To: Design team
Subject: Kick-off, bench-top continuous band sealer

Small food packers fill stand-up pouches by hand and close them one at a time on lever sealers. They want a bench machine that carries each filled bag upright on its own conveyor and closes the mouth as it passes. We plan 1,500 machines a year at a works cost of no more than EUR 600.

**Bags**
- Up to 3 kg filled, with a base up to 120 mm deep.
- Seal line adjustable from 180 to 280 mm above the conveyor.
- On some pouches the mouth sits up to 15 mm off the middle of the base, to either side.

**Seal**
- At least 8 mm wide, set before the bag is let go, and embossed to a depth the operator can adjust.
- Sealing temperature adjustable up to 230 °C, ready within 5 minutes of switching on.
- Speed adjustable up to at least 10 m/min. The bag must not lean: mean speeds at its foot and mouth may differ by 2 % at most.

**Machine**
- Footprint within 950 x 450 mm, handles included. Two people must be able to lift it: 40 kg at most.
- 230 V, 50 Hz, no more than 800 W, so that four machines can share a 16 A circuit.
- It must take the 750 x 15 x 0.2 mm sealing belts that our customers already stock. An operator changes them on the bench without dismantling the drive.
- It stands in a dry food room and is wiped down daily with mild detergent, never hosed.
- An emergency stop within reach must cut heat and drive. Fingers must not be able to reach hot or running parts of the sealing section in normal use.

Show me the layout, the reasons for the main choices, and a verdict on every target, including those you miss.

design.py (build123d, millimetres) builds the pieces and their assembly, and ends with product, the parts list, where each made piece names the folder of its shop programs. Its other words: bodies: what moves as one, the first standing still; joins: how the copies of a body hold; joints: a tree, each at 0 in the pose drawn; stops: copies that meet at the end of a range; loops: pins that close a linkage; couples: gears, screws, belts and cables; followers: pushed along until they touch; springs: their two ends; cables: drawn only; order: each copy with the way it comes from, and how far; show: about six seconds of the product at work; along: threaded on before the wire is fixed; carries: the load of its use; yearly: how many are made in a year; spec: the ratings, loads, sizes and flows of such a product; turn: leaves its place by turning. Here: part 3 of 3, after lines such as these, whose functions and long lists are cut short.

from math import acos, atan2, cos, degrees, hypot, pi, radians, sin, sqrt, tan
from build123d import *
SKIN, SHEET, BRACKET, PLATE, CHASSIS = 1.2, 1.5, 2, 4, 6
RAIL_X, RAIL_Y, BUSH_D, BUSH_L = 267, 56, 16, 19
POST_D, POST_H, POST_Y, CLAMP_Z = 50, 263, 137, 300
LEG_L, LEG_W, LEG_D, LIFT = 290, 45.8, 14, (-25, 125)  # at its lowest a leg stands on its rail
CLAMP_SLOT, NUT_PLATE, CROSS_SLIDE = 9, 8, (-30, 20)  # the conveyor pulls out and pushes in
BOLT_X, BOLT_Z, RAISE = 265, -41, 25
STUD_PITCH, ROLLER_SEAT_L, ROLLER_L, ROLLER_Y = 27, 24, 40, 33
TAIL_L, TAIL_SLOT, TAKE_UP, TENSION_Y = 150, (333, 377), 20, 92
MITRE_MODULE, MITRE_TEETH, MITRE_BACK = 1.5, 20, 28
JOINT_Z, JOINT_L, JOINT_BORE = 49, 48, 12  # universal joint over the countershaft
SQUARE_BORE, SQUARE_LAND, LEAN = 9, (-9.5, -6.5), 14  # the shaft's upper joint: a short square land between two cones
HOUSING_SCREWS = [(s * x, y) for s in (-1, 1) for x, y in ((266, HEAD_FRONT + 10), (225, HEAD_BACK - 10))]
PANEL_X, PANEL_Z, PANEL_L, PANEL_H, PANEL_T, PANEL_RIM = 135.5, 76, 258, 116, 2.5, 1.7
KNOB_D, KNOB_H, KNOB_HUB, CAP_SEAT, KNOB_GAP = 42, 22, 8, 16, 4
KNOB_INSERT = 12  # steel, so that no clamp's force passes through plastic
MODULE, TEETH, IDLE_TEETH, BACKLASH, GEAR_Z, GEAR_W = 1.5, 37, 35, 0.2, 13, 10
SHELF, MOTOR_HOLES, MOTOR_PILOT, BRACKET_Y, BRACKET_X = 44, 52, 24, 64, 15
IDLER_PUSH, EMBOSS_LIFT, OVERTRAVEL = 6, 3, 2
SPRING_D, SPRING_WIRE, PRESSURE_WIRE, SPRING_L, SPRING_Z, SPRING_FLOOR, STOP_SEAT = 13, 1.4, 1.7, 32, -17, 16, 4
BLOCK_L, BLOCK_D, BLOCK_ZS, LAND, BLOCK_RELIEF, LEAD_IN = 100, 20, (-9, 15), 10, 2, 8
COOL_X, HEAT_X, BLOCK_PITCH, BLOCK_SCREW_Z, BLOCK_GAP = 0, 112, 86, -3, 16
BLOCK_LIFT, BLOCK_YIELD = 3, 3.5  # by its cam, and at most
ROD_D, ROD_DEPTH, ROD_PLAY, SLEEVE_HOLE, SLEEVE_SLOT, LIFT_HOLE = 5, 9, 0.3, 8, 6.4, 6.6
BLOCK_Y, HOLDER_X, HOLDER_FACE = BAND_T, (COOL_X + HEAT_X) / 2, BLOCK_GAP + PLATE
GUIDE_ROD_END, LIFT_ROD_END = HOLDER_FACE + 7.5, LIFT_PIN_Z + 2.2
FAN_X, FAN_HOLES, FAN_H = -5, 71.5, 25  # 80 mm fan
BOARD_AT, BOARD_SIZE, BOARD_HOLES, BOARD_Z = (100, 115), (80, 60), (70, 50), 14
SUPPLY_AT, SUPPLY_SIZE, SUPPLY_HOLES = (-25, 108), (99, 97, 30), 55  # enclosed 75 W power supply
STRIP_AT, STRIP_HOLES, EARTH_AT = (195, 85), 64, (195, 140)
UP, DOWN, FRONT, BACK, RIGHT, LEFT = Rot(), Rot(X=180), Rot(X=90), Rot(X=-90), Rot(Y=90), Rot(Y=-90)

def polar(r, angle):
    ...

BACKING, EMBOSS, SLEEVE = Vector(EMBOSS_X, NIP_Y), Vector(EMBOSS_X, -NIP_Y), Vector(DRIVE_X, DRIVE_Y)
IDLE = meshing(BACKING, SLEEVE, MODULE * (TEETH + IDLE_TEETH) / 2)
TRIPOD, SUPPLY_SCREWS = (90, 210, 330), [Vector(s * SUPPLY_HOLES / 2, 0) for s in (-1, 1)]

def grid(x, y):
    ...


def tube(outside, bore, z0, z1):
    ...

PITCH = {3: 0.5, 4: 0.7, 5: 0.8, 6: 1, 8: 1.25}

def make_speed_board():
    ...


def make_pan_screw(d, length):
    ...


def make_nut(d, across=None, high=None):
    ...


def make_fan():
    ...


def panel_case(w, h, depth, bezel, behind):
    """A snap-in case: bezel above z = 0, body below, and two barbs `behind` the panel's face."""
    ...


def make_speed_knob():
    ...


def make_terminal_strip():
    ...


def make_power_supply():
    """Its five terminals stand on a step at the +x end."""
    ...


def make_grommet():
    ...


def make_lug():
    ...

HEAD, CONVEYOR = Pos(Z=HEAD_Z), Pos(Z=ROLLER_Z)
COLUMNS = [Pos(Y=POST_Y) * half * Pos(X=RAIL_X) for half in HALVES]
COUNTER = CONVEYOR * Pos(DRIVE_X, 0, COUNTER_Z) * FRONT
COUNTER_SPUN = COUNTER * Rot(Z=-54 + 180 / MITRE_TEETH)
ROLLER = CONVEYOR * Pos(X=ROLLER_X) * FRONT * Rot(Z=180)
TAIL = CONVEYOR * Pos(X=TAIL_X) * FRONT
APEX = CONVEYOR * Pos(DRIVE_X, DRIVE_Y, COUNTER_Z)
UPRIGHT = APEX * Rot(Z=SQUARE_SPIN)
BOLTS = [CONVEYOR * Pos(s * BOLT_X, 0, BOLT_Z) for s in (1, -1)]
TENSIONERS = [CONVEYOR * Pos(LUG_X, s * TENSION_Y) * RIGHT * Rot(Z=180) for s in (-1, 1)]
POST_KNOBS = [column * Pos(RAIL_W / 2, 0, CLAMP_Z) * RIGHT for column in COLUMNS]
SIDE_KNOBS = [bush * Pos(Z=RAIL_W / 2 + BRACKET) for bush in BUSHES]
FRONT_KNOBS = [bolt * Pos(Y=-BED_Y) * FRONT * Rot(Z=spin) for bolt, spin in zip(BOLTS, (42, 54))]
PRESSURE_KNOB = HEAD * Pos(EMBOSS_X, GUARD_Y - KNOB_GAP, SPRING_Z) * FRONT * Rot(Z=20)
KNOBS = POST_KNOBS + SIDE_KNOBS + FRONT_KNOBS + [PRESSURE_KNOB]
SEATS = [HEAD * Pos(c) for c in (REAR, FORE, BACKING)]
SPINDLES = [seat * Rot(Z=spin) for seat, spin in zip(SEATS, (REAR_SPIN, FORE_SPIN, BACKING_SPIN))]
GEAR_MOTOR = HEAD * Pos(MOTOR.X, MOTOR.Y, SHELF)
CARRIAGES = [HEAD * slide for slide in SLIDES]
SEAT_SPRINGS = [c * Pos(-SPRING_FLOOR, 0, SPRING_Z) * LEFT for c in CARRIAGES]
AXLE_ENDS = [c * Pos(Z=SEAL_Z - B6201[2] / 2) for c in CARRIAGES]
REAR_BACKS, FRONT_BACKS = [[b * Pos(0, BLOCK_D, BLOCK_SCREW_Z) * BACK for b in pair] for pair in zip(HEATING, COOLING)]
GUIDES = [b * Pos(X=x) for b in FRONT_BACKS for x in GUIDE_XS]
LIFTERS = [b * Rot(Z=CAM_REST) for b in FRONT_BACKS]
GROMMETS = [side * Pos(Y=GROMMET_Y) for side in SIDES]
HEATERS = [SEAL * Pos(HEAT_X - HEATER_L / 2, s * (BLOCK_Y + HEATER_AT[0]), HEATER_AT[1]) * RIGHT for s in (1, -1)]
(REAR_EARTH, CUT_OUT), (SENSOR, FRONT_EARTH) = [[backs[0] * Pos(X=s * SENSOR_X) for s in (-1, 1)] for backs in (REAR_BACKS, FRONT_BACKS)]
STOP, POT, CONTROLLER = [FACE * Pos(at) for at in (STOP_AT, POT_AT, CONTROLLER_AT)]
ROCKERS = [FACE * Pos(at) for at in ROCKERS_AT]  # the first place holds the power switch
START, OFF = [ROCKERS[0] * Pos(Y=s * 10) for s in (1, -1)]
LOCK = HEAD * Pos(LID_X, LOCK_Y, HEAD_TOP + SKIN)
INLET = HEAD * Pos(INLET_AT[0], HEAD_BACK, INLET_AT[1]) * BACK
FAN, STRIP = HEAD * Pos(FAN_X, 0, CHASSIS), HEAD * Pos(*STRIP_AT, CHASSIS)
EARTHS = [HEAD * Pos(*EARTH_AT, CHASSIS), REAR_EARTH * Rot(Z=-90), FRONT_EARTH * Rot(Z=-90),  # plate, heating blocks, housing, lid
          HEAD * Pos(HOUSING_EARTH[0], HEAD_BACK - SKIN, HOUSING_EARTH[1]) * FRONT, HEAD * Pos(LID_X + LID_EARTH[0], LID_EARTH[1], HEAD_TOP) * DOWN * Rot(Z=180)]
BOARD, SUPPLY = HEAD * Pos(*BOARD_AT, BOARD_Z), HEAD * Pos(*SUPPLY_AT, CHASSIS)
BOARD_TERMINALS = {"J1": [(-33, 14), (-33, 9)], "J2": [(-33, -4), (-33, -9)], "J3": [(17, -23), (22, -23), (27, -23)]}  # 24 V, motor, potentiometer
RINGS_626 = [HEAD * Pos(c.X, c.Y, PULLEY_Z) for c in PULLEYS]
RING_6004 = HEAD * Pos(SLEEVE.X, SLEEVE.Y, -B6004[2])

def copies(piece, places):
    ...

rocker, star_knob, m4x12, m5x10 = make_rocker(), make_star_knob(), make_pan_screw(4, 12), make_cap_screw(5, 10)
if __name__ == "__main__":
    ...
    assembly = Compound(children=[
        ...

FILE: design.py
        POT * make_speed_knob(),  # Speed knob-1
        POT * tube(14, 0, 16, 17.3),  # Speed knob inlay-1
        INLET * panel_case(27.5, 31.5, 24, (31, 35, 3), SKIN),  # Mains inlet-1
        FAN * make_fan(),  # Fan-1
        *copies(make_pan_screw(4, 30), [FAN * Pos(p.X, p.Y, FAN_H) for p in grid(FAN_HOLES, FAN_HOLES)]),  # Fan screw
        *copies(make_grommet(), GROMMETS),  # Grommet
        SUPPLY * make_power_supply(),  # Power supply-1
        *copies(make_pan_screw(4, 10), [SUPPLY * Pos(p.X, p.Y, -CHASSIS) * DOWN for p in SUPPLY_SCREWS]),  # Supply screw
        BOARD * make_speed_board(),  # Speed board-1
        *copies(tube(4.2, 3, 0, BOARD_Z), [HEAD * Pos(Vector(BOARD_AT) + p) for p in grid(*BOARD_HOLES)]),  # Standoff

        *copies(make_pan_screw(3, 8), [BOARD * Pos(p.X, p.Y, 1.6) for p in grid(*BOARD_HOLES)]),  # Board screw
        STRIP * make_terminal_strip(),  # Terminal strip-1
        *copies(m4x12, [STRIP * Pos(s * STRIP_HOLES / 2, 0, 8) for s in (-1, 1)]),  # Strip screw
        *copies(tube(8, 4.3, 0, 0.5), EARTHS),  # Earth lock washer
        *copies(make_lug(), [e * Pos(Z=0.5) for e in EARTHS]),  # Earth lug
        *copies(make_pan_screw(4, 8), [e * Pos(Z=1.3) for e in EARTHS[:3]]),  # Earth screw
        *copies(tube(4, 0, 0, 10), [e * Pos(Z=-SKIN) for e in EARTHS[3:]]),  # Earth stud
        *copies(make_nut(4), [e * Pos(Z=1.3) for e in EARTHS[3:]]),  # Earth nut
    ])


# The product

def each(numbers, *names):
    return [f"{name}-{i}" for name in names for i in numbers]


def one(*names):
    return each([1], *names)


def two(*names):
    return each([1, 2], *names)


def run(name, first, last):
    return each(range(first, last + 1), name)


def point(place, *offset):
    return list((place * Pos(*offset)).position)


def way(place):
    return list(place.z_axis.direction)


def thread(d, start, end, male=False, pitch=None):
    return {"male": male, "d": d, "pitch": pitch or PITCH[d], "from": start, "to": end}


def unit(name, finish, grams, material="steel", *threads):
    return {"bought": name, "finish": finish, "grams": grams, "material": material, **({"threads": list(threads)} if threads else {})}


MADE = {
    ("stainless steel 304", "stainless steel"): [
        "Base rail", "Rail cap", "Rail bush", "Cross piece", "Post", "Cross rail", "Saddle", "Leg", "Leg plate", "Bed", "Infeed plate",
        "Spacer tube", "Housing", "Lid", "Guard", "Entry guide", "Block spring", "Guide rod", "Lift rod"],
    ("stainless steel 303", "stainless steel"): ["Block spacer", "Tail axle"],
    ("mild steel S235", "zinc steel"): ["Nut plate", "Mechanism plate", "Guard support", "Motor bracket", "Keeper", "Holder", "Lift cam"],
    ("mild steel S235", "black paint"): ["Bevel strap"],
    ("steel C45", "blackened steel"): ["Drive shaft", "Countershaft", "Stub shaft", "Square shaft", "Spindle", "Sleeve gear"],
    ("free-cutting steel 11SMnPb30", "zinc steel"): ["Gear axle", "Wheel axle", "Pulley post"],
    ("sintered steel", "steel"): ["Spur gear", "Intermediate gear"],
    ("spring steel", "steel"): ["Seat spring", "Pressure spring"],
    ("aluminium 6061-T6", "aluminium"): [
        "Roller seat", "Drive roller", "Shaft seat", "Tail roller", "Bevel cap", "Spindle seat", "Bearing spacer", "Sleeve seat", "Driving wheel",
        "Backing wheel", "Slide seat", "Embossing seat", "Idler wheel", "Spring stop", "Guide pulley"],
    ("aluminium 6063-T6", "aluminium"): ["Cooling block"],
    ("aluminium 6063-T6", "black paint"): ["Bevel box"],
    ("brass C360", "brass"): ["Heating block", "Embossing wheel", "Guide sleeve", "Slotted sleeve"],
    ("ABS V0", "#747a8c plastic"): ["Panel"],
    ("silicone", "#b5503c rubber"): ["Tyre", "Backing tyre"],
    ("FR4", "green plastic"): ["Speed board"],
}
PLANNED = {
    "Rail bush": {"threads": [thread(8, [0, 0, -BUSH_L / 2], [0, 0, BUSH_L / 2])]},
    "Roller seat": {"threads": [thread(6, [0, s * STUD_PITCH / 2, 0], [0, s * STUD_PITCH / 2, -8]) for s in (-1, 1)]},
    "Guide rod": {"threads": [thread(5, [0, 0, 0], [0, 0, -ROD_DEPTH], True), thread(5, [0, 0, HOLDER_FACE - 1], [0, 0, GUIDE_ROD_END], True)]},
    "Lift rod": {"threads": [thread(5, [0, 0, 5], [0, 0, -ROD_DEPTH], True)]},
    **dict.fromkeys(["Heating block", "Cooling block"], {"threads": [
        thread(5, *[[s * BLOCK_PITCH / 2, y, BLOCK_SCREW_Z] for y in (BLOCK_D, BLOCK_D - 11)]) for s in (-1, 0, 1)]}),
}
STANDARD = {
    "TAPPING 4.2x13": ["Foot screw"], "ISO7045 M3x5": ["Infeed screw"], "ISO7045 M3x8": ["Box screw", "Cap screw", "Board screw"],
    "ISO7045 M4x8": ["Strap screw", "Panel screw", "Earth screw", "Entry screw"], "ISO7045 M4x10": ["Housing screw", "Supply screw"],
    "ISO7045 M4x12": ["Bed screw", "Seat screw", "Keeper screw", "Strip screw"], "ISO7045 M4x30": ["Fan screw"],
    "ISO7045 M5x8": ["Lock screw"], "ISO7045 M5x10": ["Gear screw", "Guard screw"], "ISO7045 M5x12": ["Motor screw"],
    "ISO4762 M5x10": ["Leg screw", "Support screw", "Bracket screw", "Holder screw"], "ISO4762 M5x12": ["Stop screw"],
    "ISO4762 M6x35": ["Gear axle screw", "Axle screw"], "ISO4762 M6x80": ["Pulley screw"], "ISO4017 M5x12": ["Tracking screw"],
    "ISO4026 M4x5": ["Heater screw"], "ISO4026 M5x6": ["Set screw"], "ISO4026 M5x16": ["Long set screw"], "ROD M6x16": ["Seat stud"],
    "ISO4032 M4": ["Strap nut", "Earth nut"], "ISO4032 M6": ["Axle nut"], "ISO7040 M8": ["Spring nut"], "DIN1587 M6": ["Dome nut"],
    "ISO4035 M5": ["Thin nut", "Gap nut"], "ISO7089 M5": ["Gap washer"], "ISO2338 3x10": ["Dowel"],
    "STANDOFF M3x14": ["Standoff"], "BEARING 6201": ["Inner ring", "Outer ring"], "BEARING 6004": ["Sleeve inner ring", "Sleeve outer ring"],
    "BEARING 626": ["Pulley inner ring", "Pulley outer ring"],
}
MOTOR_NAME = "DC worm gear motor 24 V 50 W, 75 rpm, 4 Nm"
ROCKER_NAME, STOP_NAME = "lit two-pole rocker switch KCD4 with splash cover, 250 V 16 A", "emergency stop switch 22 mm, 2 NC, twist release, 250 V 10 A"
POWER_NAME = "two-pole no-volt release switch with start and off buttons and splash cover, 230 V 16 A, snap-in, for a 22 x 45 hole"
CONTROLLER_NAME, POT_NAME = "temperature controller (thermostat) 72 x 72, type K, 0-300 C, with lockable set-point limit, 230 V, relay 5 A", "potentiometer 24 mm, 47k linear, knurled plastic shaft"
LOCK_NAME, DIAL_NAME = "cam lock 16 mm with key", "fluted control knob 24 mm for a 6 mm shaft"
STUD_KNOB, LONG_KNOB, NUT_KNOB = [f"star knob 42 mm with a moulded-in steel {insert}" for insert in ("stud M8 x 16", "stud M8 x 40", "bush M8")]
SMALL_KNOB = "lobed knob 28 mm with a moulded-in steel collar and stud M5 x 65"
UNITS = {
    "Foot": unit("rubber foot 19 x 12", "black rubber", 3, "rubber"),
    "Conveyor belt": unit("endless conveyor belt 1650 x 150 x 2, rubber on fabric", "#ff9a1c plastic", 560, "rubber NBR"),
    "Sealing belt": {**unit("PTFE glass-fabric sealing belt 750 x 15 x 0.2", "#8a6a42 plastic", 5, "PTFE"), "flexible": True},
    "Guide belt": unit("cogged polyurethane guide belt 428 x 6 x 4", "#d8d2b8 plastic", 12, "TPU"),
    "Chain": unit("roller chain 06B, 46 links", "blackened steel", 110),
    "Sprocket": unit("sprocket 06B, 12 teeth, bore 12", "blackened steel", 75, "steel", thread(5, [12.5, 0, -6], [6, 0, -6])),
    "Mitre gear": unit("mitre gear module 1.5, 20 teeth, bore 12", "blackened steel", 50, "steel", thread(5, [12, 0, MITRE_BACK - 5], [6, 0, MITRE_BACK - 5])),
    **dict.fromkeys(["Lower yoke", "Upper yoke"], unit("universal joint DIN 808, 22 x 48, bores 10 and square 8", "#5c5854 steel", 50, "steel",
                                                       thread(5, [11, 0, 6], [5, 0, 6]))),
    "Guard weld nut": unit("weld nut DIN 929 M5", "zinc steel", 1.5, "steel", thread(5, [0, 0, 0], [0, 0, 4])),
    "Pressure weld nut": unit("weld nut DIN 929 M8", "zinc steel", 5, "steel", thread(8, [0, 0, 0], [0, 0, 6.5])),
    "Bush": unit("sintered bronze bush 12 x 16 x 16", "bronze", 10, "sintered bronze"),
    "Carriage bolt": unit("carriage bolt DIN 603 M8 x 180", "zinc steel", 75, "steel", thread(8, [0, 0, -152], [0, 0, -180], True)),
    "Gear shim": unit("shim washer DIN 988 12 x 18 x 1", "steel", 1),
    "Tail shim": unit("spacer washer 12 x 18 x 3", "steel", 3),
    "Axle washer": unit("push-on retaining clip washer for a 12 mm shaft", "zinc steel", 1, "spring steel"),
    "Gear washer": unit("washer DIN 9021 M5", "zinc steel", 1.5),
    "Gear lock washer": unit("serrated lock washer DIN 6798 A 5.3", "zinc steel", 0.3),
    "Block screw": {"bought": "ISO4762 M5x30", "finish": "stainless steel", "material": "stainless steel 304"},
    **{name: {"bought": size, "finish": "stainless steel", "material": "hardened stainless steel 420"} for name, size in (  # harder than the 304 sheet
        ("Infeed nut", "CLINCH M3"), ("Clinch nut", "CLINCH M4"), ("Earth stud", "STUD M4x10"), ("Guard stud", "STUD M5x8"))},
    "Block lock washer": unit("serrated lock washer DIN 6798 A 5.3", "zinc steel", 0.3),
    "Star knob": unit(STUD_KNOB, "black plastic", 17, "PA6"),
    "Knob stud": unit(STUD_KNOB, "zinc steel", 16, "steel", thread(8, [0, 0, 0], [0, 0, -16], True)),
    "Front knob": unit(NUT_KNOB, "black plastic", 17, "PA6"),
    "Knob nut": unit(NUT_KNOB, "zinc steel", 6, "steel", thread(8, [0, 0, 0], [0, 0, KNOB_INSERT])),
    "Pressure knob": unit(LONG_KNOB, "black plastic", 17, "PA6"),
    "Pressure bolt": unit(LONG_KNOB, "zinc steel", 25, "steel", thread(8, [0, 0, 0], [0, 0, -40], True)),
    "Knob cap": unit("push-in cap for a 42 mm star knob", "#f59a1e plastic", 0.6, "TPE"),
    "Tension knob": unit(SMALL_KNOB, "black plastic", 5, "PA6"),
    "Tension screw": unit(SMALL_KNOB, "zinc steel", 15, "steel", thread(5, [0, 0, 0], [0, 0, -65], True)),
    "Post pin": unit("spring pin ISO 8752 5 x 20", "stainless steel", 2, "stainless spring steel 301"),
    "Lift pin": unit("spring pin ISO 8752 2 x 18", "stainless steel", 0.3, "stainless spring steel 301"),
    "Block washer": unit("thick washer DIN 7349 M5", "zinc steel", 2.5),
    "Wide washer": unit("washer DIN 9021 M6", "zinc steel", 3),
    "Earth lock washer": unit("serrated lock washer DIN 6798 A 4.3", "zinc steel", 0.2),
    "Earth lug": unit("high-temperature ring lug M4, nickel-plated steel, 480 C", "nickel", 1),
    "Circlip": unit("circlip DIN 471 20 x 1.2", "blackened steel", 1.5, "spring steel"),
    "Grommet": unit("silicone grommet for a 12 mm hole, bore 6", "black rubber", 1, "silicone"),
    "Gear motor": unit(MOTOR_NAME, "black paint", 2300, "steel", *[thread(5, [p.X, p.Y, 0], [p.X, p.Y, 12]) for p in grid(MOTOR_HOLES, MOTOR_HOLES - 8)]),
    "Motor shaft": unit(MOTOR_NAME, "steel", 30, "steel", thread(5, [0, 0, GEAR_Z - SHELF + 0.5], [0, 0, GEAR_Z - SHELF + 15])),
    "Heater": unit("cartridge heater 12 x 95, 230 V 300 W, with mica-glass leads for 450 C", "stainless steel", 55, "stainless steel 304"),
    "Thermal cut-out": unit("ceramic thermal cut-out 310 C, 250 V 10 A, M4 stud, with potted mica-glass leads for 450 C", "white", 8, "ceramic", thread(4, [0, 0, 0], [0, 0, -6], True)),
    "Thermocouple": unit("thermocouple type K, M4, with glass-braided leads", "stainless steel", 3, "stainless steel 304", thread(4, [0, 0, 0], [0, 0, -6], True)),
    "Fan": unit("fan 80 x 80 x 25, 230 V 12 W", "black paint", 250, "aluminium"),
    "Power supply": unit("enclosed power supply 230 V to 24 V 75 W, current-limiting, with mains filter", "aluminium", 250, "aluminium",
                         *[thread(4, [p.X, p.Y, 0], [p.X, p.Y, 6]) for p in SUPPLY_SCREWS]),
    "Mains inlet": unit("mains inlet IEC C14 with fuse 5 A, snap-in", "black plastic", 20, "PA6 V0"),
    "Terminal strip": unit("barrier terminal strip, 4 ways, 250 V 15 A", "black plastic", 30, "PBT-GF30 V0"),
    "Rocker switch": unit(ROCKER_NAME, "black plastic", 14, "PA6 V0"),
    "Rocker cover": unit(ROCKER_NAME, "clear", 1, "silicone"),
    "Power switch": unit(POWER_NAME, "black plastic", 45, "PA6 V0"),
    "Power cover": unit(POWER_NAME, "clear", 2, "silicone"),
    "Start button": unit(POWER_NAME, "#1fa574 plastic", 2, "PC"),
    "Off button": unit(POWER_NAME, "#d23a50 plastic", 2, "PC"),
    "Heat rocker": unit(ROCKER_NAME, "#e08a14 plastic", 2, "PC"),
    "Fan rocker": unit(ROCKER_NAME, "#1fa574 plastic", 2, "PC"),
    "Stop switch": unit(STOP_NAME, "black plastic", 40, "PA6 V0", thread(22, [0, 0, 0], [0, 0, -12], True, 1)),
    "Stop button": unit(STOP_NAME, "#e02428 plastic", 10, "PC"),
    "Stop nut": unit("panel nut M22 x 1", "black plastic", 2, "PA6", thread(22, [0, 0, 0], [0, 0, 5], False, 1)),
    "Stop legend": unit("emergency stop legend ring 52 mm", "#e8c020 plastic", 2, "PC"),
    "Controller": unit(CONTROLLER_NAME, "#26282c plastic", 260, "ABS V0"),
    "Controller key": unit(CONTROLLER_NAME, "#f59a3c plastic", 0.2, "ABS"),
    "Potentiometer": unit(POT_NAME, "steel", 20, "steel", thread(8, [0, 0, -PANEL_T], [0, 0, 2.8], True, 0.75)),
    "Potentiometer shaft": unit(POT_NAME, "black plastic", 1, "PA6"),
    "Potentiometer nut": unit("panel nut M8 x 0.75", "steel", 1, "steel", thread(8, [0, 0, 0], [0, 0, 2], False, 0.75)),
    "Speed knob": unit(DIAL_NAME, "black plastic", 6, "ABS"),
    "Speed knob inlay": unit(DIAL_NAME, "aluminium", 0.5, "aluminium"),
    "Lock barrel": unit(LOCK_NAME, "chrome", 15, "zinc", thread(16, [0, 0, 0], [0, 0, -11], True, 1)),
    "Lock key": unit(LOCK_NAME, "nickel", 12, "brass", thread(5, [0, 0, -13.8], [0, 0, -5])),
    "Lock cam": unit("cranked cam for a 16 mm cam lock", "zinc steel", 10),

    "Lock nut": unit("panel nut M16 x 1", "zinc steel", 3, "steel", thread(16, [0, 0, 0], [0, 0, 3], False, 1)),
}

X, Y, Z = [1, 0, 0], [0, 1, 0], [0, 0, 1]
ABOVE, BELOW, FORWARD, BEHIND, EAST, WEST = Z, [0, 0, -1], [0, -1, 0], Y, X, [-1, 0, 0]


def put(direction, travel, *steps):
    """Steps that all come the same way; a step is a copy, or a list of copies that don't touch."""
    return [{"put": s if isinstance(s, list) else [s], "from": direction, "travel": travel} for s in steps]


def group(name, first, *steps):
    return [{"group": name, "steps": [{"put": first if isinstance(first, list) else [first]}] + sum(steps, [])}]


def rings(i, kind=""):
    return [f"{kind} {ring} ring-{i}".strip().capitalize() for ring in ("inner", "outer")]


def knob(i):
    """A bought star knob and its insert."""
    return each([i], "Star knob", "Knob stud") if i < 5 else each([i - 4], "Front knob", "Knob nut") if i < 7 else one("Pressure knob", "Pressure bolt")


def fit_knob(i):
    return put(way(KNOBS[i - 1]), 50, knob(i), f"Knob cap-{i}")


def earthed(i):
    """What goes on earthing point i, in turn."""
    return *each([i], *EARTHING), f"Earth screw-{i}" if i < 4 else f"Earth nut-{i - 3}"


def from_inside(name, *path):
    return [{"put": [name], "path": list(path)}]


def wound(*names):
    return [{"put": [name], "in_place": "wound"} for name in names]


def grub(name, place):
    return put(list(place.x_axis.direction), 30, name)


def hinge(name, on, place, axis, **more):
    return {"name": name, "type": "hinge", "on": on, "moves": name, "at": point(place), "axis": axis, **more}


def slide(name, on, place, axis, travel, **more):
    return {**hinge(name, on, place, axis, **more), "type": "slide", "range": list(travel)}


def screw(name, on, place, travel, pitch=PITCH[8], **more):
    return {**hinge(name, on, place, way(place), **more), "type": "screw", "pitch": pitch, "range": [mm * 360 / pitch for mm in travel]}


def drives(drive, follows, ratio, follower, driver, **more):
    return {"follows": follows, "drive": drive, "between": [follower, driver], **({"ratio": ratio} if ratio else {}), **more}


def lead(place, *offset, out=1, body="head"):
    """A terminal, and the way in which a wire leaves it."""
    return body, point(place, *offset), [out * c for c in way(place)]


def wire(colour, start, end, *via, cover="rubber"):
    return {"d": 2, "finish": f"{colour} {cover}", "through": [list(start), *via, [end[0], end[1], [-c for c in end[2]]]]}


def hot_wire(*route):
    return wire(*route, cover="fibre braid")


LIVE, NEUTRAL, NEUTRAL_2, SWITCHED = [[lead(STRIP, x, y, 11) for y in (-5, 5)] for x in (-18, -6, 6, 18)]
POLES = [[lead(r, x, y, z, out=-1) for x, y in ((-5, 9), (-5, -9), (5, 9), (5, -9))] for r, z in zip(ROCKERS, (-40, -30, -30))]  # live in and out, neutral in and out
STOP_POLES = [lead(STOP, x, y, -44, out=-1) for y in (4, -4) for x in (5, -5)]
CONTROLS = [lead(CONTROLLER, x, -20, -85, out=-1) for x in (24, 12, 0, -12, -24)]  # live, neutral, relay, sensor + and -
PADS = {j: [lead(BOARD, x, y, 1.6) for x, y in poles] for j, poles in BOARD_TERMINALS.items()}
FEEDS = [lead(SUPPLY * Pos(SUPPLY_SIZE[0] / 2 - 3.5, 9.5 * i, 17) * RIGHT) for i in range(-2, 3)]  # live, neutral, earth, minus, plus
SLIDE_SEATS, BLOCKS = two("Slide seat") + one("Embossing seat"), ("heating block", "cooling block")
TYRES = list(zip(two("Tyre") + one("Backing tyre"), two("Driving wheel") + one("Backing wheel")))
EARTHING, ON_GEAR = ("Earth lock washer", "Earth lug"), ("Spur gear", "Gear washer", "Gear lock washer", "Gear screw")
LUGS = [lead(e * Pos(13, 0, 2.7) * RIGHT, body="heating block" if i == 2 else "head") for i, e in enumerate(EARTHS)]
HEATER_LEADS = [[lead(h, s * 3, 0, 0, out=-1, body=body) for s in (-1, 1)] for h, body in zip(HEATERS, ("head", "heating block"))]


def through_grommet(side, i):
    return [["head", point(GROMMETS[side] * Pos(polar(1.8, 72 * i)), 0, 0, z), Z] for z in (-8, 16)]

def over_block(side, i):
    """From the back of a heating block, along the holder to the grommet on that side."""
    return ["head", point(GROMMETS[side], 16 * (-1) ** side, 2 * i - 3, -20), WEST], *through_grommet(side, i)


product = {
    "name": "Vertical continuous band sealer",
    "yearly": 1500,
    "pieces": {
        **{name: {"folder": name.lower().replace(" ", "_"), "material": material, "finish": finish, **PLANNED.get(name, {})}
           for (material, finish), names in MADE.items() for name in names},
        **{name: {"bought": size} for size, names in STANDARD.items() for name in names},
        **UNITS},
    "bodies": {
        "frame": two("Base rail"),
        "head": one("Mechanism plate", "Housing", "Lid", "Lock barrel", "Lock nut", "Guard", "Guard support", "Guard screw", "Sleeve seat", "Sleeve outer ring",
                    "Gear axle", "Gear axle screw", "Motor bracket", "Gear motor", "Heating block", "Cooling block", "Heater", "Heater screw",
                    "Thermal cut-out", "Entry guide", "Panel", "Stop legend", "Stop switch", "Stop nut", "Controller", "Potentiometer", "Potentiometer nut", "Mains inlet", "Fan",
                    "Speed board", "Power supply", "Terminal strip", "Guard weld nut", "Pressure weld nut", "Guard stud", "Pressure spring")
                + two("Leg", "Leg plate", "Bracket screw", "Spring stop", "Stop screw", "Sealing belt", "Guide belt", "Pulley inner ring", "Pulley post",
                      "Pulley screw", "Holder", "Strip screw", "Earth stud", "Grommet", "Entry screw", "Tracking screw", "Thin nut", "Seat spring",
                      "Guide sleeve", "Slotted sleeve", "Supply screw")
                + [copy for i in (1, 2, 4, 5) for copy in earthed(i)] + run("Clinch nut", 1, 8)
                + each((1, 2, 3), "Support screw", "Spindle seat", "Axle nut") + two("Rocker switch", "Rocker cover") + one("Power switch", "Power cover")
                + each((1, 2, 3, 4), "Housing screw", "Motor screw", "Block spacer", "Block washer", "Block screw", "Block spring", "Panel screw",
                       "Fan screw", "Standoff", "Board screw", "Block lock washer")
                + each(range(1, 7), "Outer ring", "Holder screw", "Controller key") + run("Leg screw", 1, 8) + run("Seat screw", 1, 12)
                + each((4, 9, 10, 11), "Wide washer") + run("Dowel", 3, 4),
        "cross slide": two("Saddle"),
        "conveyor": one("Bed", "Infeed plate", "Conveyor belt", "Chain", "Bevel box", "Bevel strap", "Bevel cap", "Bush")
                    + two("Spacer tube", "Carriage bolt", "Roller seat", "Shaft seat", "Strap screw", "Strap nut", "Dowel")
                    + each((1, 2, 3, 4), "Box screw", "Infeed nut", "Infeed screw", "Seat stud", "Dome nut") + run("Bed screw", 1, 6) + run("Cap screw", 1, 3)
                    + run("Wide washer", 5, 8) + run("Outer ring", 10, 13),
        **{f"{name} knob {i}": knob(first + i) + [f"Knob cap-{first + i}"] for name, first in (("post", 0), ("saddle", 2), ("front", 4)) for i in (1, 2)},
        "pressure knob": knob(7) + ["Knob cap-7", "Spring nut-1"],
        "motor": ["Motor shaft-1"] + each([4], *ON_GEAR),
        **{name: each([i], "Spindle", "Bearing spacer", *ON_GEAR) + run("Inner ring", 2 * i - 1, 2 * i) + wheel for i, name, wheel in (
            (1, "rear wheel", ["Driving wheel-1", "Tyre-1", "Long set screw-3"]),
            (2, "front wheel", ["Driving wheel-2", "Tyre-2", "Long set screw-4"]),
            (3, "backing wheel", ["Backing wheel-1", "Backing tyre-1", "Set screw-7"]))},
        "intermediate gear": one("Intermediate gear"),
        "sleeve": one("Sleeve gear", "Sleeve inner ring", "Circlip"),
        "upright shaft": one("Lower yoke", "Stub shaft") + ["Mitre gear-2"] + run("Set screw", 4, 5),
        "square shaft": one("Square shaft", "Upper yoke") + ["Set screw-6"],
        "countershaft": one("Countershaft", "Mitre gear", "Gear shim") + ["Sprocket-2"] + run("Set screw", 2, 3) + run("Inner ring", 12, 13),
        "drive roller": one("Drive shaft", "Sprocket", "Set screw") + two("Drive roller", "Long set screw") + run("Inner ring", 10, 11),
        "take-up": one("Tail axle") + two("Tail shim", "Axle washer") + run("Inner ring", 14, 15),
        "tail roller": one("Tail roller") + run("Outer ring", 14, 15),
        **{f"tension knob {i}": each([i], "Tension knob", "Tension screw") for i in (1, 2)},
        **{f"slide {i}": [SLIDE_SEATS[i - 1]] + each([i], "Keeper", "Wheel axle", "Axle screw", "Wide washer") + run("Keeper screw", 2 * i - 1, 2 * i)
           + [f"Inner ring-{i + 6}"] for i in (1, 2, 3)},
        **{f"idler {i}": [f"Idler wheel-{i}", f"Outer ring-{i + 6}"] for i in (1, 2)},
        "embossing wheel": ["Embossing wheel-1", "Outer ring-9"],
        **{f"pulley {i}": each([i], "Guide pulley", "Pulley outer ring") for i in (1, 2)},
        **{name: first + each([i], "Lift rod", "Lift pin") + [f"Thin nut-{i + 2}"] + each((2 * i - 1, 2 * i), "Guide rod", "Gap washer", "Gap nut")
           + run("Gap nut", 2 * i + 3, 2 * i + 4) for i, name, first in (
            (1, "heating block", each([2], "Heating block", "Heater", "Heater screw") + ["Thermocouple-1", *earthed(3)]),
            (2, "cooling block", ["Cooling block-2"]))},
        **{f"lift cam {i}": [f"Lift cam-{i}"] for i in (1, 2)},
        **{name.lower(): one(name) for name in ("Start button", "Off button", "Heat rocker", "Fan rocker", "Stop button")},
        "speed knob": one("Potentiometer shaft", "Speed knob", "Speed knob inlay"),
        "lock": one("Lock key", "Lock cam", "Lock screw"),
    },
    # Away from the hot blocks, set screws, studs and axle screws go in with thread-locking compound, which is listed as no join
    # Spindles and drive shaft are j5 in their bearings, and are drawn at the nominal size
    "joins": (  # TIG fillets, but the weld nuts are projection welded
        [[f"Rail cap-{i}", f"Base rail-{(i + 1) // 2}", "weld"] for i in (1, 2, 3, 4)]
        + [[cross, rail, "weld"] for cross in two("Cross piece") for rail in two("Base rail")]
        + [[f"{a}-{i}", f"{b}-{i}", "weld"] for a, b in (("Post", "Base rail"), ("Rail bush", "Base rail"), ("Leg", "Leg plate")) for i in (1, 2)]
        + [["Cross rail-1", post, "weld"] for post in two("Post")]
        + [[nut, "Guard support-1", "weld"] for nut in one("Guard weld nut", "Pressure weld nut")]
        + [[ring, "Countershaft-1", "glue"] for ring in run("Inner ring", 12, 13)]  # retaining compound
        + [[tyre, wheel, "overmould"] for tyre, wheel in TYRES]
        + [[a, b, "press"] for a, b in [
            *zip(two("Post pin", "Lift pin"), two("Post", "Lift rod")),
            *zip(run("Dowel", 1, 4), each((1, 1), "Bevel box", "Mechanism plate")), *zip(two("Guide sleeve", "Slotted sleeve"), 4 * ["Holder-2"]),
            *[(f"Knob cap-{i}", knob(i)[0]) for i in range(1, 8)],
            *zip(run("Infeed nut", 1, 4), 4 * one("Bed")),
            *zip(two("Earth stud"), one("Housing", "Lid")), one("Guard stud", "Guard"),
            *zip(run("Outer ring", 1, 9) + run("Outer ring", 12, 15), each((1, 1, 2, 2, 3, 3), "Spindle seat") + two("Idler wheel") + one("Embossing wheel")
                 + two("Shaft seat") + 2 * one("Tail roller")),
            *zip(run("Inner ring", 1, 6) + run("Inner ring", 10, 11), each((1, 1, 2, 2, 3, 3), "Spindle") + 2 * one("Drive shaft")),
            *zip(two("Pulley outer ring"), two("Guide pulley")), *zip(run("Clinch nut", 1, 8), 8 * one("Housing")),
            *zip(run("Standoff", 1, 4), 4 * one("Mechanism plate")), one("Sleeve outer ring", "Sleeve seat"), one("Sleeve inner ring", "Sleeve gear"),
            one("Bush", "Bevel cap"), one("Speed knob", "Potentiometer shaft")]]
        + [[washer, "Tail axle-1", "clamp"] for washer in two("Axle washer")]
        + [[case, "Panel-1", "snap"] for case in two("Rocker switch") + one("Power switch", "Controller")] + [[*one("Mains inlet", "Housing"), "snap"], [*one("Circlip", "Sleeve gear"), "snap"]]),
    "joints": [
        *[screw(f"post knob {i}", "frame", POST_KNOBS[i - 1], (0, 14), comes_out=True) for i in (1, 2)],
        slide("head", "frame", COLUMNS[0] * Pos(Z=CLAMP_Z), Z, LIFT, after={"post knob 1": 180, "post knob 2": 180}, holds_by=one("Leg", "Post")),
        *[screw(f"saddle knob {i}", "frame", SIDE_KNOBS[i - 1], (0, 14), comes_out=True) for i in (1, 2)],
        slide("cross slide", "frame", SIDE_KNOBS[0], Y, CROSS_SLIDE, after={"saddle knob 1": 180, "saddle knob 2": 180},
              holds_by=one("Saddle", "Base rail")),
        slide("conveyor", "cross slide", BOLTS[0], Z, (0, RAISE), after={"front knob 1": 180, "front knob 2": 180}, holds_by=one("Bed", "Saddle")),
        *[screw(f"front knob {i}", "conveyor", FRONT_KNOBS[i - 1], (0, 21.25), comes_out=True) for i in (1, 2)],
        hinge("motor", "head", GEAR_MOTOR, Z),
        *[hinge(name, "head", seat, Z) for name, seat in zip(("rear wheel", "front wheel", "backing wheel"), SEATS)],
        hinge("intermediate gear", "head", HEAD * Pos(IDLE.X, IDLE.Y, GEAR_Z), Z),
        hinge("sleeve", "head", RING_6004, Z),
        hinge("upright shaft", "conveyor", APEX * Pos(Z=MITRE_BACK), Z),
        hinge("square shaft", "upright shaft", APEX * Pos(Z=JOINT_Z + JOINT_L / 2), Z, type="ball",  # a universal joint
              range={"tilt": [-LEAN, LEAN], "lean": [-LEAN, LEAN], "turn": [0, 0]}),
        hinge("countershaft", "conveyor", COUNTER, Y),
        hinge("drive roller", "conveyor", ROLLER, Y),
        slide("take-up", "conveyor", TAIL, X, (-TAKE_UP, 0), after={f"tension knob {i}": TAKE_UP * 360 / PITCH[5] for i in (1, 2)}),
        hinge("tail roller", "take-up", TAIL, Y),
        *[screw(f"tension knob {i}", "take-up", TENSIONERS[i - 1], (0, 36), PITCH[5], comes_out=True) for i in (1, 2)],
        *[slide(f"slide {i}", "head", CARRIAGES[i - 1], X, (-IDLER_PUSH, 0)) for i in (1, 2)],
        *[hinge(f"idler {i}", f"slide {i}", AXLE_ENDS[i - 1], Z) for i in (1, 2)],
        slide("slide 3", "head", CARRIAGES[2], Y, (-EMBOSS_LIFT, 0)),
        hinge("embossing wheel", "slide 3", AXLE_ENDS[2], Z),
        screw("pressure knob", "head", PRESSURE_KNOB, (-KNOB_GAP, 7.9)),
        *[hinge(f"pulley {i}", "head", RINGS_626[i - 1], Z) for i in (1, 2)],
        *[slide(name, "head", back, FORWARD, (0, BLOCK_YIELD)) for name, back in zip(BLOCKS, FRONT_BACKS)],
        *[hinge(f"lift cam {i}", "head", LIFTERS[i - 1] * Pos(Z=HOLDER_FACE), FORWARD, holds_by=each([i], "Lift cam", "Lift pin")) for i in (1, 2)],
        *[slide(name, "head", at, Y, (0, 3)) for name, at in (("start button", START), ("off button", OFF))],
        *[hinge(name, "head", at, X, range=[-14, 0]) for name, at in zip(("heat rocker", "fan rocker"), ROCKERS[1:])],
        slide("stop button", "head", STOP, Y, (0, 4)),  # it latches, and a twist frees it
        hinge("speed knob", "head", POT, Y, range=[-150, 150]),
        hinge("lock", "head", LOCK, Z, range=[0, 90]),
    ],
    "loops": [{"between": ["square shaft", "sleeve"], "type": "slot", "at": point(HEAD * Pos(SLEEVE), 0, 0, sum(SQUARE_LAND) / 2), "axis": X, "along": Z}],
    "stops": [{"joint": joint, "at": at, "between": pair} for joint, at, pair in [
        ("head", LIFT[0], one("Leg", "Base rail")), ("head", LIFT[1], one("Leg", "Post pin")),
        *[("cross slide", end, ["Saddle-1", "Knob stud-3"]) for end in CROSS_SLIDE],
        ("conveyor", 0, one("Carriage bolt", "Saddle")), ("conveyor", RAISE, one("Carriage bolt", "Saddle")),
        *[(f"slide {i}", -back, [SLIDE_SEATS[i - 1], "Mechanism plate-1"]) for i, back in ((1, IDLER_PUSH), (2, IDLER_PUSH), (3, EMBOSS_LIFT))],
        *[(f"slide {i}", 0, each([i], "Idler wheel", "Sealing belt")) for i in (1, 2)], ("slide 3", 0, one("Embossing wheel", "Backing tyre")),
        ("take-up", 0, one("Tail roller", "Conveyor belt")), ("take-up", -TAKE_UP, one("Tension screw", "Bed")),
        ("heating block", 0, ["Gap washer-1", "Holder-2"]), ("heating block", BLOCK_YIELD, ["Heating block-2", "Guide sleeve-1"]),
        ("cooling block", 0, ["Gap washer-3", "Holder-2"]), ("cooling block", BLOCK_YIELD, ["Cooling block-2", "Guide sleeve-2"])]],
    "followers": [{"joint": name, "between": each([i], "Lift pin", "Lift cam"), "toward": -1} for i, name in enumerate(BLOCKS, 1)],
    "couples": [
        drives("motor", "rear wheel", -1, "Spur gear-1", "Spur gear-4"),
        drives("rear wheel", "front wheel", -1, "Spur gear-2", "Spur gear-1"),
        drives("motor", "backing wheel", -1, "Spur gear-3", "Spur gear-4"),
        drives("backing wheel", "intermediate gear", -TEETH / IDLE_TEETH, "Intermediate gear-1", "Spur gear-3"),
        drives("intermediate gear", "sleeve", -IDLE_TEETH / TEETH, "Sleeve gear-1", "Intermediate gear-1"),
        drives("sleeve", "upright shaft", 1, "Square shaft-1", "Sleeve gear-1"),
        drives("upright shaft", "countershaft", 1, "Mitre gear-1", "Mitre gear-2"),
        drives("countershaft", "drive roller", None, "Sprocket-1", "Sprocket-2", belt="Chain-1"),
        drives("drive roller", "tail roller", None, "Tail roller-1", "Drive roller-1", belt="Conveyor belt-1"),
        *[drives(wheel, f"idler {i}", None, f"Idler wheel-{i}", f"Tyre-{i}", belt=f"Sealing belt-{i}") for i, wheel in ((1, "rear wheel"), (2, "front wheel"))],
        *[drives(wheel, f"pulley {i}", None, f"Guide pulley-{i}", f"Driving wheel-{i}", belt=f"Guide belt-{i}") for i, wheel in ((1, "rear wheel"), (2, "front wheel"))],
        drives("backing wheel", "embossing wheel", None, "Embossing wheel-1", "Backing tyre-1", friction=True),
    ],
    "springs": [
        *[{"copy": copy, "from": [base, point(place, 0, 0, SPRING_L)], "to": [f"slide {i}", point(place)]}
          for i, copy, place, base in zip((1, 2, 3), two("Seat spring") + one("Pressure spring"), SEAT_SPRINGS, ("head", "head", "pressure knob"))],
        *[{"copy": f"Block spring-{i + 1}", "from": ["head", point(g, 0, 0, BLOCK_GAP)], "to": [BLOCKS[i // 2], point(g)]} for i, g in enumerate(GUIDES)]],
    "cables": [  # 0.75 mm2: silicone-insulated in the housing; all that ends on a block is nickel wire in mica and glass-fibre braid, for 450 C
        *[wire("brown", a, b) for a, b in (
            (lead(INLET, 8, 0, -24, out=-1), STOP_POLES[0]), (STOP_POLES[1], POLES[0][0]),
            (POLES[0][1], LIVE[0]), (LIVE[0], POLES[1][0]), (POLES[1][0], POLES[2][0]),
            (POLES[1][1], CONTROLS[0]), (POLES[2][1], lead(FAN, 38, -20, FAN_H)))],
        *[wire("blue", a, b) for a, b in (
            (lead(INLET, -8, 0, -24, out=-1), STOP_POLES[2]), (STOP_POLES[3], POLES[0][2]), (POLES[0][3], NEUTRAL[0]),
            (NEUTRAL[1], NEUTRAL_2[1]), (NEUTRAL[0], CONTROLS[1]),
            (NEUTRAL[1], lead(FAN, 38, 20, FAN_H)), (CONTROLS[1], POLES[2][2]), (POLES[2][2], POLES[1][2]))],
        wire("green", lead(INLET, 0, 8, -24, out=-1), LUGS[0]),
        wire("green", lead(INLET, 0, 8, -24, out=-1), LUGS[3]),
        *[wire(colour, start, feed, *[["head", point(BOARD, x, -38 - 3 * i, 25), WEST] for x in (45, -35)])  # past the board, clear of its 24 V parts
          for i, (colour, start, feed) in enumerate((("blue", NEUTRAL_2[1], FEEDS[1]), ("brown", LIVE[1], FEEDS[0])))],
        wire("green", FEEDS[2], LUGS[0], ["head", point(BOARD, -45, 5, 45), X], ["head", point(EARTHS[0], 20, -15, 35), X]),
        *[wire(colour, feed, pad) for colour, feed, pad in zip(("red", "black"), FEEDS[:2:-1], PADS["J1"])],
        wire("green", LUGS[4], LUGS[3], ["head", point(HEAD, 60, 80, 90), BELOW], ["head", point(HEAD, 240, 140, 80), Y]),  # slack to lay the lid aside
        wire("green", lead(POT, 8, -6, -14, out=-1), LUGS[0], ["head", point(EARTHS[0], 45, -70, 25), Y]),  # soldered to the potentiometer's case
        *[hot_wire("green", LUGS[side + 1], LUGS[0], *over_block(side, 0), ["head", point(EARTHS[0], 25, -30, 30), Y]) for side in (0, 1)],
        *[hot_wire("white", leads[k], end, *through_grommet(side, 3 + k)) for side, leads in enumerate(HEATER_LEADS) for k, end in enumerate((SWITCHED[0], NEUTRAL_2[0]))],
        *[hot_wire("white", start, end, *over_block(side, i)) for side, i, start, end in (
            (0, 1, ("head", point(CUT_OUT, -2, -10, 6), Z), CONTROLS[2]), (0, 2, ("head", point(CUT_OUT, 2, -10, 6), Z), SWITCHED[1]),
            (1, 1, ("heating block", point(SENSOR, -1, 0, 10), Z), CONTROLS[3]), (1, 2, ("heating block", point(SENSOR, 1, 0, 10), Z), CONTROLS[4]))],
        *[wire(colour, pad, lead(GEAR_MOTOR * RIGHT, -32, y, 152)) for colour, pad, y in zip(("red", "black"), PADS["J2"], (24, 4))],
        *[wire("yellow", pad, lead(POT, x, 6, -14, out=-1), ["head", point(BOARD, x + 22, -30, 35), Z]) for pad, x in zip(PADS["J3"], (-5, 5, 0))],
    ],
    "order": [
        # frame
        {"put": one("Cross piece")}, *put(EAST, 30, *one("Base rail", "Rail bush")), *put(WEST, 30, "Base rail-2", "Rail bush-2"),
        *put(ABOVE, 50, "Cross piece-2", two("Post")),
        *put(BEHIND, 60, "Cross rail-1", each((2, 4), "Rail cap")), *put(FORWARD, 20, each((1, 3), "Rail cap")),
        *put(BELOW, 25, run("Foot", 1, 4), run("Foot screw", 1, 4)),

        *[step for i, out, back in ((1, EAST, WEST), (2, WEST, EAST)) for step in (
            group(f"leg {i}", f"Leg-{i}", put(ABOVE, 20, f"Leg plate-{i}")) + put(ABOVE, 260, f"@leg {i}")
            + from_inside(f"Nut plate-{i}", [0, 0, 45], [30 * back[0], 0, 0]) + put(out, 30, f"Post pin-{i}") + fit_knob(i))],
        # conveyor
        *group("drive roller", "Drive shaft-1", put(FORWARD, 100, "Sprocket-1"), grub("Set screw-1", ROLLER),
               *[put(out, 70, f"Drive roller-{i}") + grub(f"Long set screw-{i}", ROLLER) + put(out, 30, rings(9 + i), f"Roller seat-{i}")
                 for i, out in ((1, FORWARD), (2, BEHIND))]),
        *group("tail roller", "Tail roller-1", *[put(out, 20, rings(13 + i)) for i, out in ((1, FORWARD), (2, BEHIND))]),
        *[step for i in (1, 2) for step in group(f"shaft seat {i}", f"Shaft seat-{i}", put(BEHIND, 20, rings(11 + i)))],
        *group("bevel unit", "Bevel cap-1", put(ABOVE, 60, "Bush-1", "Stub shaft-1"), put(BELOW, 60, "Bevel box-1"), put(ABOVE, 20, run("Cap screw", 1, 3)),
               [{"put": ["Mitre gear-2"], "path": [[0, 0, -18], [0, -60, 0]]}], grub("Set screw-4", UPRIGHT),
               put(ABOVE, 30, one("Lower yoke", "Upper yoke")), grub("Set screw-5", UPRIGHT), put(BEHIND, 70, "Bevel strap-1", two("Box screw")), put(FORWARD, 15, two("Dowel"))),

        *group("conveyor", "Bed-1",
               *[from_inside(f"Infeed nut-{i}", [0, 10 if i < 3 else -10, 0], [0, 0, 30]) for i in (1, 2, 3, 4)], put(WEST, 80, "@drive roller"),
               *[put(out, 30, run("Seat stud", i, i + 1), run("Wide washer", i + 4, i + 5), run("Dome nut", i, i + 1)) for i, out in ((1, FORWARD), (3, BEHIND))],
               put(BELOW, 100, "@shaft seat 1"), from_inside("@shaft seat 2", [0, -5, 0], [0, 0, -100]),
               put(BEHIND, 20, run("Bed screw", 4, 6)), put(BELOW, 100, "Sprocket-2"), put(BEHIND, 180, "Countershaft-1"),
               put(FORWARD, 20, run("Bed screw", 1, 3)), grub("Set screw-2", COUNTER_SPUN),  # the shaft lines the front seat up before that is screwed tight
               put(BEHIND, 30, "Gear shim-1", "Mitre gear-1"), grub("Set screw-3", COUNTER_SPUN),
               put(BEHIND, 40, "@bevel unit", two("Strap screw")), [{"put": two("Strap nut") + run("Box screw", 3, 4), "path": [[0, -25, 0], [0, 0, -100]]}], wound("Chain-1"),
               from_inside("@tail roller", [-10, 0, 0], [0, 0, 60]), put(BELOW, 50, two("Tail shim")), put(FORWARD, 210, "Tail axle-1", "Axle washer-1"), put(BEHIND, 30, "Axle washer-2"),
               wound("Conveyor belt-1"),  # endless: it is worked over the front side before the tail roller goes into its loop
               put(EAST, 80, *[each([i], "Tension knob", "Tension screw") for i in (1, 2)]),
               put(BELOW, 90, two("Saddle")), put(EAST, 30, "Spacer tube-1"), put(WEST, 30, "Spacer tube-2"), put(BEHIND, 190, two("Carriage bolt")),
               fit_knob(5), fit_knob(6),
               put(ABOVE, 30, "Infeed plate-1"), put(FORWARD, 15, two("Infeed screw")), put(BEHIND, 15, run("Infeed screw", 3, 4))),
        *put(FORWARD, 300, "@conveyor"), *fit_knob(3), *fit_knob(4),
        # head
        *[step for i in (1, 2, 3) for step in (
            group(f"spindle {i}", f"Spindle seat-{i}", put(ABOVE, 40, rings(2 * i - 1)), put(BELOW, 60, f"Spindle-{i}"), put(ABOVE, 50, f"Bearing spacer-{i}", rings(2 * i)))
            + group(f"wheel {i}", (two("Idler wheel") + one("Embossing wheel"))[i - 1], put(BELOW, 30, rings(6 + i)))
            + group(f"slide {i}", SLIDE_SEATS[i - 1], put(BELOW, 30, f"Wheel axle-{i}", f"@wheel {i}", f"Wide washer-{i}", f"Axle screw-{i}")))],
        *[step for i in (1, 2) for step in group(f"pulley {i}", f"Guide pulley-{i}", put(BELOW, 20, rings(i, "Pulley")))],
        *[step for tyre, wheel in TYRES for step in group(wheel, wheel, put(ABOVE, 30, tyre))],  # moulded on
        *group("sleeve", "Sleeve seat-1", put(ABOVE, 30, rings(1, "Sleeve"))),
        *group("motor", "Motor bracket-1", put(ABOVE, 40, one("Gear motor", "Motor shaft")),
               put(BELOW, 40, run("Motor screw", 1, 4), *each([4], *ON_GEAR))),
        *[step for i, out in ((1, BEHIND), (2, FORWARD)) for step in group(
            f"heating block {i}", f"Heating block-{i}", put(WEST, 110, f"Heater-{i}"),
            put(out, 20, f"Heater screw-{i}", ("Thermal cut-out-1", "Thermocouple-1")[i - 1], *earthed(i + 1)),
            put(out, 50, two("Guide rod"), "Lift rod-1", "Thin nut-3") if i == 2 else [])],
        *group("cooling block", "Cooling block-2", put(FORWARD, 50, run("Guide rod", 3, 4), "Lift rod-2", "Thin nut-4")),
        *group("blocks 1", "Holder-1", put(FORWARD, 30, run("Block spacer", 1, 4), "@heating block 1", "Cooling block-1"),
               put(BEHIND, 40, run("Block washer", 1, 4), run("Block lock washer", 1, 4), run("Block screw", 1, 4))),
        *group("blocks 2", "Holder-2", put(BEHIND, 40, two("Guide sleeve", "Slotted sleeve"), run("Block spring", 1, 4), "@heating block 2", "@cooling block"),
               put(FORWARD, 30, run("Gap washer", 1, 4), run("Gap nut", 1, 4), run("Gap nut", 5, 8), two("Lift cam")),
               put(list(LIFTERS[0].y_axis.direction), 30, two("Lift pin"))),
        *group("panel", "Panel-1", put(FORWARD, 110, one("Power switch", "Start button", "Off button", "Power cover"),
                                       *[[f"Rocker switch-{i}", f"{name} rocker-1", f"Rocker cover-{i}"] for i, name in enumerate(("Heat", "Fan"), 1)],
                                       one("Controller") + run("Controller key", 1, 6), "Stop legend-1", one("Stop switch", "Stop button")),
               put(BEHIND, 60, "Stop nut-1", one("Potentiometer", "Potentiometer shaft")), put(FORWARD, 30, "Potentiometer nut-1", one("Speed knob", "Speed knob inlay"))),
        *group("lid", "Lid-1", put(ABOVE, 20, "Earth stud-2"), put(BELOW, 20, *earthed(5))),
        *group("guard", "Guard-1", put(FORWARD, 20, "Guard stud-1")),
        *group("guard support", "Guard support-1", put(BEHIND, 50, one("Guard weld nut", "Pressure weld nut")),
               put(FORWARD, 50, "@guard", "Guard screw-1"), fit_knob(7), put(BEHIND, 30, "Spring nut-1")),
        *group("housing", "Housing-1",
               *[from_inside(nut, [0, 0, 5], [0, -40 * y / abs(y), 0], [0, 0, -30]) for nut, (_, y) in zip(run("Clinch nut", 1, 4), HOUSING_SCREWS)],
               *[from_inside(nut, [0, 30, 0], [0, 0, -160]) for nut in run("Clinch nut", 5, 8)],
               put(BEHIND, 20, "Earth stud-1"), *[from_inside(copy, [0, -40, 0], [0, 0, -130]) for copy in earthed(4)],
               put(FORWARD, 110, "@panel", run("Panel screw", 1, 4)), put(BEHIND, 40, "Mains inlet-1"), put([0, *list(polar(1, 40))[:2]], 30, "@lid"),
               put(ABOVE, 30, one("Lock barrel", "Lock key")), put(BELOW, 150, *one("Lock nut", "Lock cam", "Lock screw"))),
        *group("head", "Mechanism plate-1",
               put(BELOW, 70, run("Standoff", 1, 4), "@spindle 1", "@spindle 2", "@spindle 3", "@sleeve", "@slide 1", "@slide 2", "@slide 3"),
               put(ABOVE, 40, "Power supply-1"), put(BELOW, 20, two("Supply screw")),
               put(ABOVE, 50, run("Seat screw", 1, 12), run("Keeper", 1, 3), run("Keeper screw", 1, 6), *each((1, 2, 3), *ON_GEAR),
                   "Sleeve gear-1", "Gear axle-1", "Intermediate gear-1", "Wide washer-4", "Gear axle screw-1", run("Dowel", 3, 4), "@motor", two("Bracket screw"),
                   two("Grommet"), "Fan-1", run("Fan screw", 1, 4), "Speed board-1", run("Board screw", 1, 4), "Terminal strip-1", two("Strip screw"),
                   *earthed(1)),
               put(BELOW, 30, "Circlip-1", "Wide washer-9", "Axle nut-1", two("Thin nut"), two("Tracking screw")),
               put(WEST, 20, two("Seat spring")), [{"put": two("Spring stop"), "path": [[-6, 0, 0], [0, 0, -40]]}], put(ABOVE, 20, two("Stop screw")),
               put(BELOW, 40, "@Backing wheel-1"), grub("Set screw-7", SPINDLES[2]),
               *[put(BELOW, 45, f"@Driving wheel-{i}") + grub(f"Long set screw-{i + 2}", SPINDLES[i - 1]) for i in (2, 1)],
               put(BELOW, 90, "@blocks 1", "@blocks 2", run("Holder screw", 1, 6), two("Pulley post"), "@pulley 1", "@pulley 2", two("Pulley screw")),
               put(ABOVE, 30, run("Wide washer", 10, 11), run("Axle nut", 2, 3)), put(BELOW, 70, "Entry guide-1", two("Entry screw")),
               wound(*two("Sealing belt", "Guide belt")),  # endless, and slipped over their wheels
               put(FORWARD, 70, "Pressure spring-1", "@guard support"), put(BELOW, 60, run("Support screw", 1, 3)),
               put(ABOVE, 120, "@housing"), put(BELOW, 20, run("Housing screw", 1, 4))),
        *put(ABOVE, 100, "@head"), *put(BELOW, 70, run("Leg screw", 1, 8)), *put(ABOVE, 340, "Square shaft-1"), *grub("Set screw-6", UPRIGHT),
    ],
    "show": [
        {"move": {"post knob 1": 180, "post knob 2": 180}, "seconds": 0.4}, {"move": {"head": 60}, "seconds": 1},
        {"move": {"post knob 1": 0, "post knob 2": 0}, "seconds": 0.4},
        {"move": {"start button": 3, "heat rocker": -14, "fan rocker": -14, "speed knob": 120}, "seconds": 0.7},
        {"move": {"start button": 0}, "seconds": 0.2},
        {"move": {"motor": 1440}, "seconds": 3.5, "steady": True}],
    "carries": [{"on": one("Bed"), "newtons": 50}],
    "spec": {"size": [850, 380, 564], "volts": 230, "watts": 690, "hot": dict.fromkeys(two("Heater"), 300),
             "work": [{"drive": "motor", "by": "motor", "out": "drive roller", "travel": 360, "newtons": 700, "rated": 4000}],
             "loads": [{"on": "Stop button-1", "newtons": 200, "way": Y}]},
}
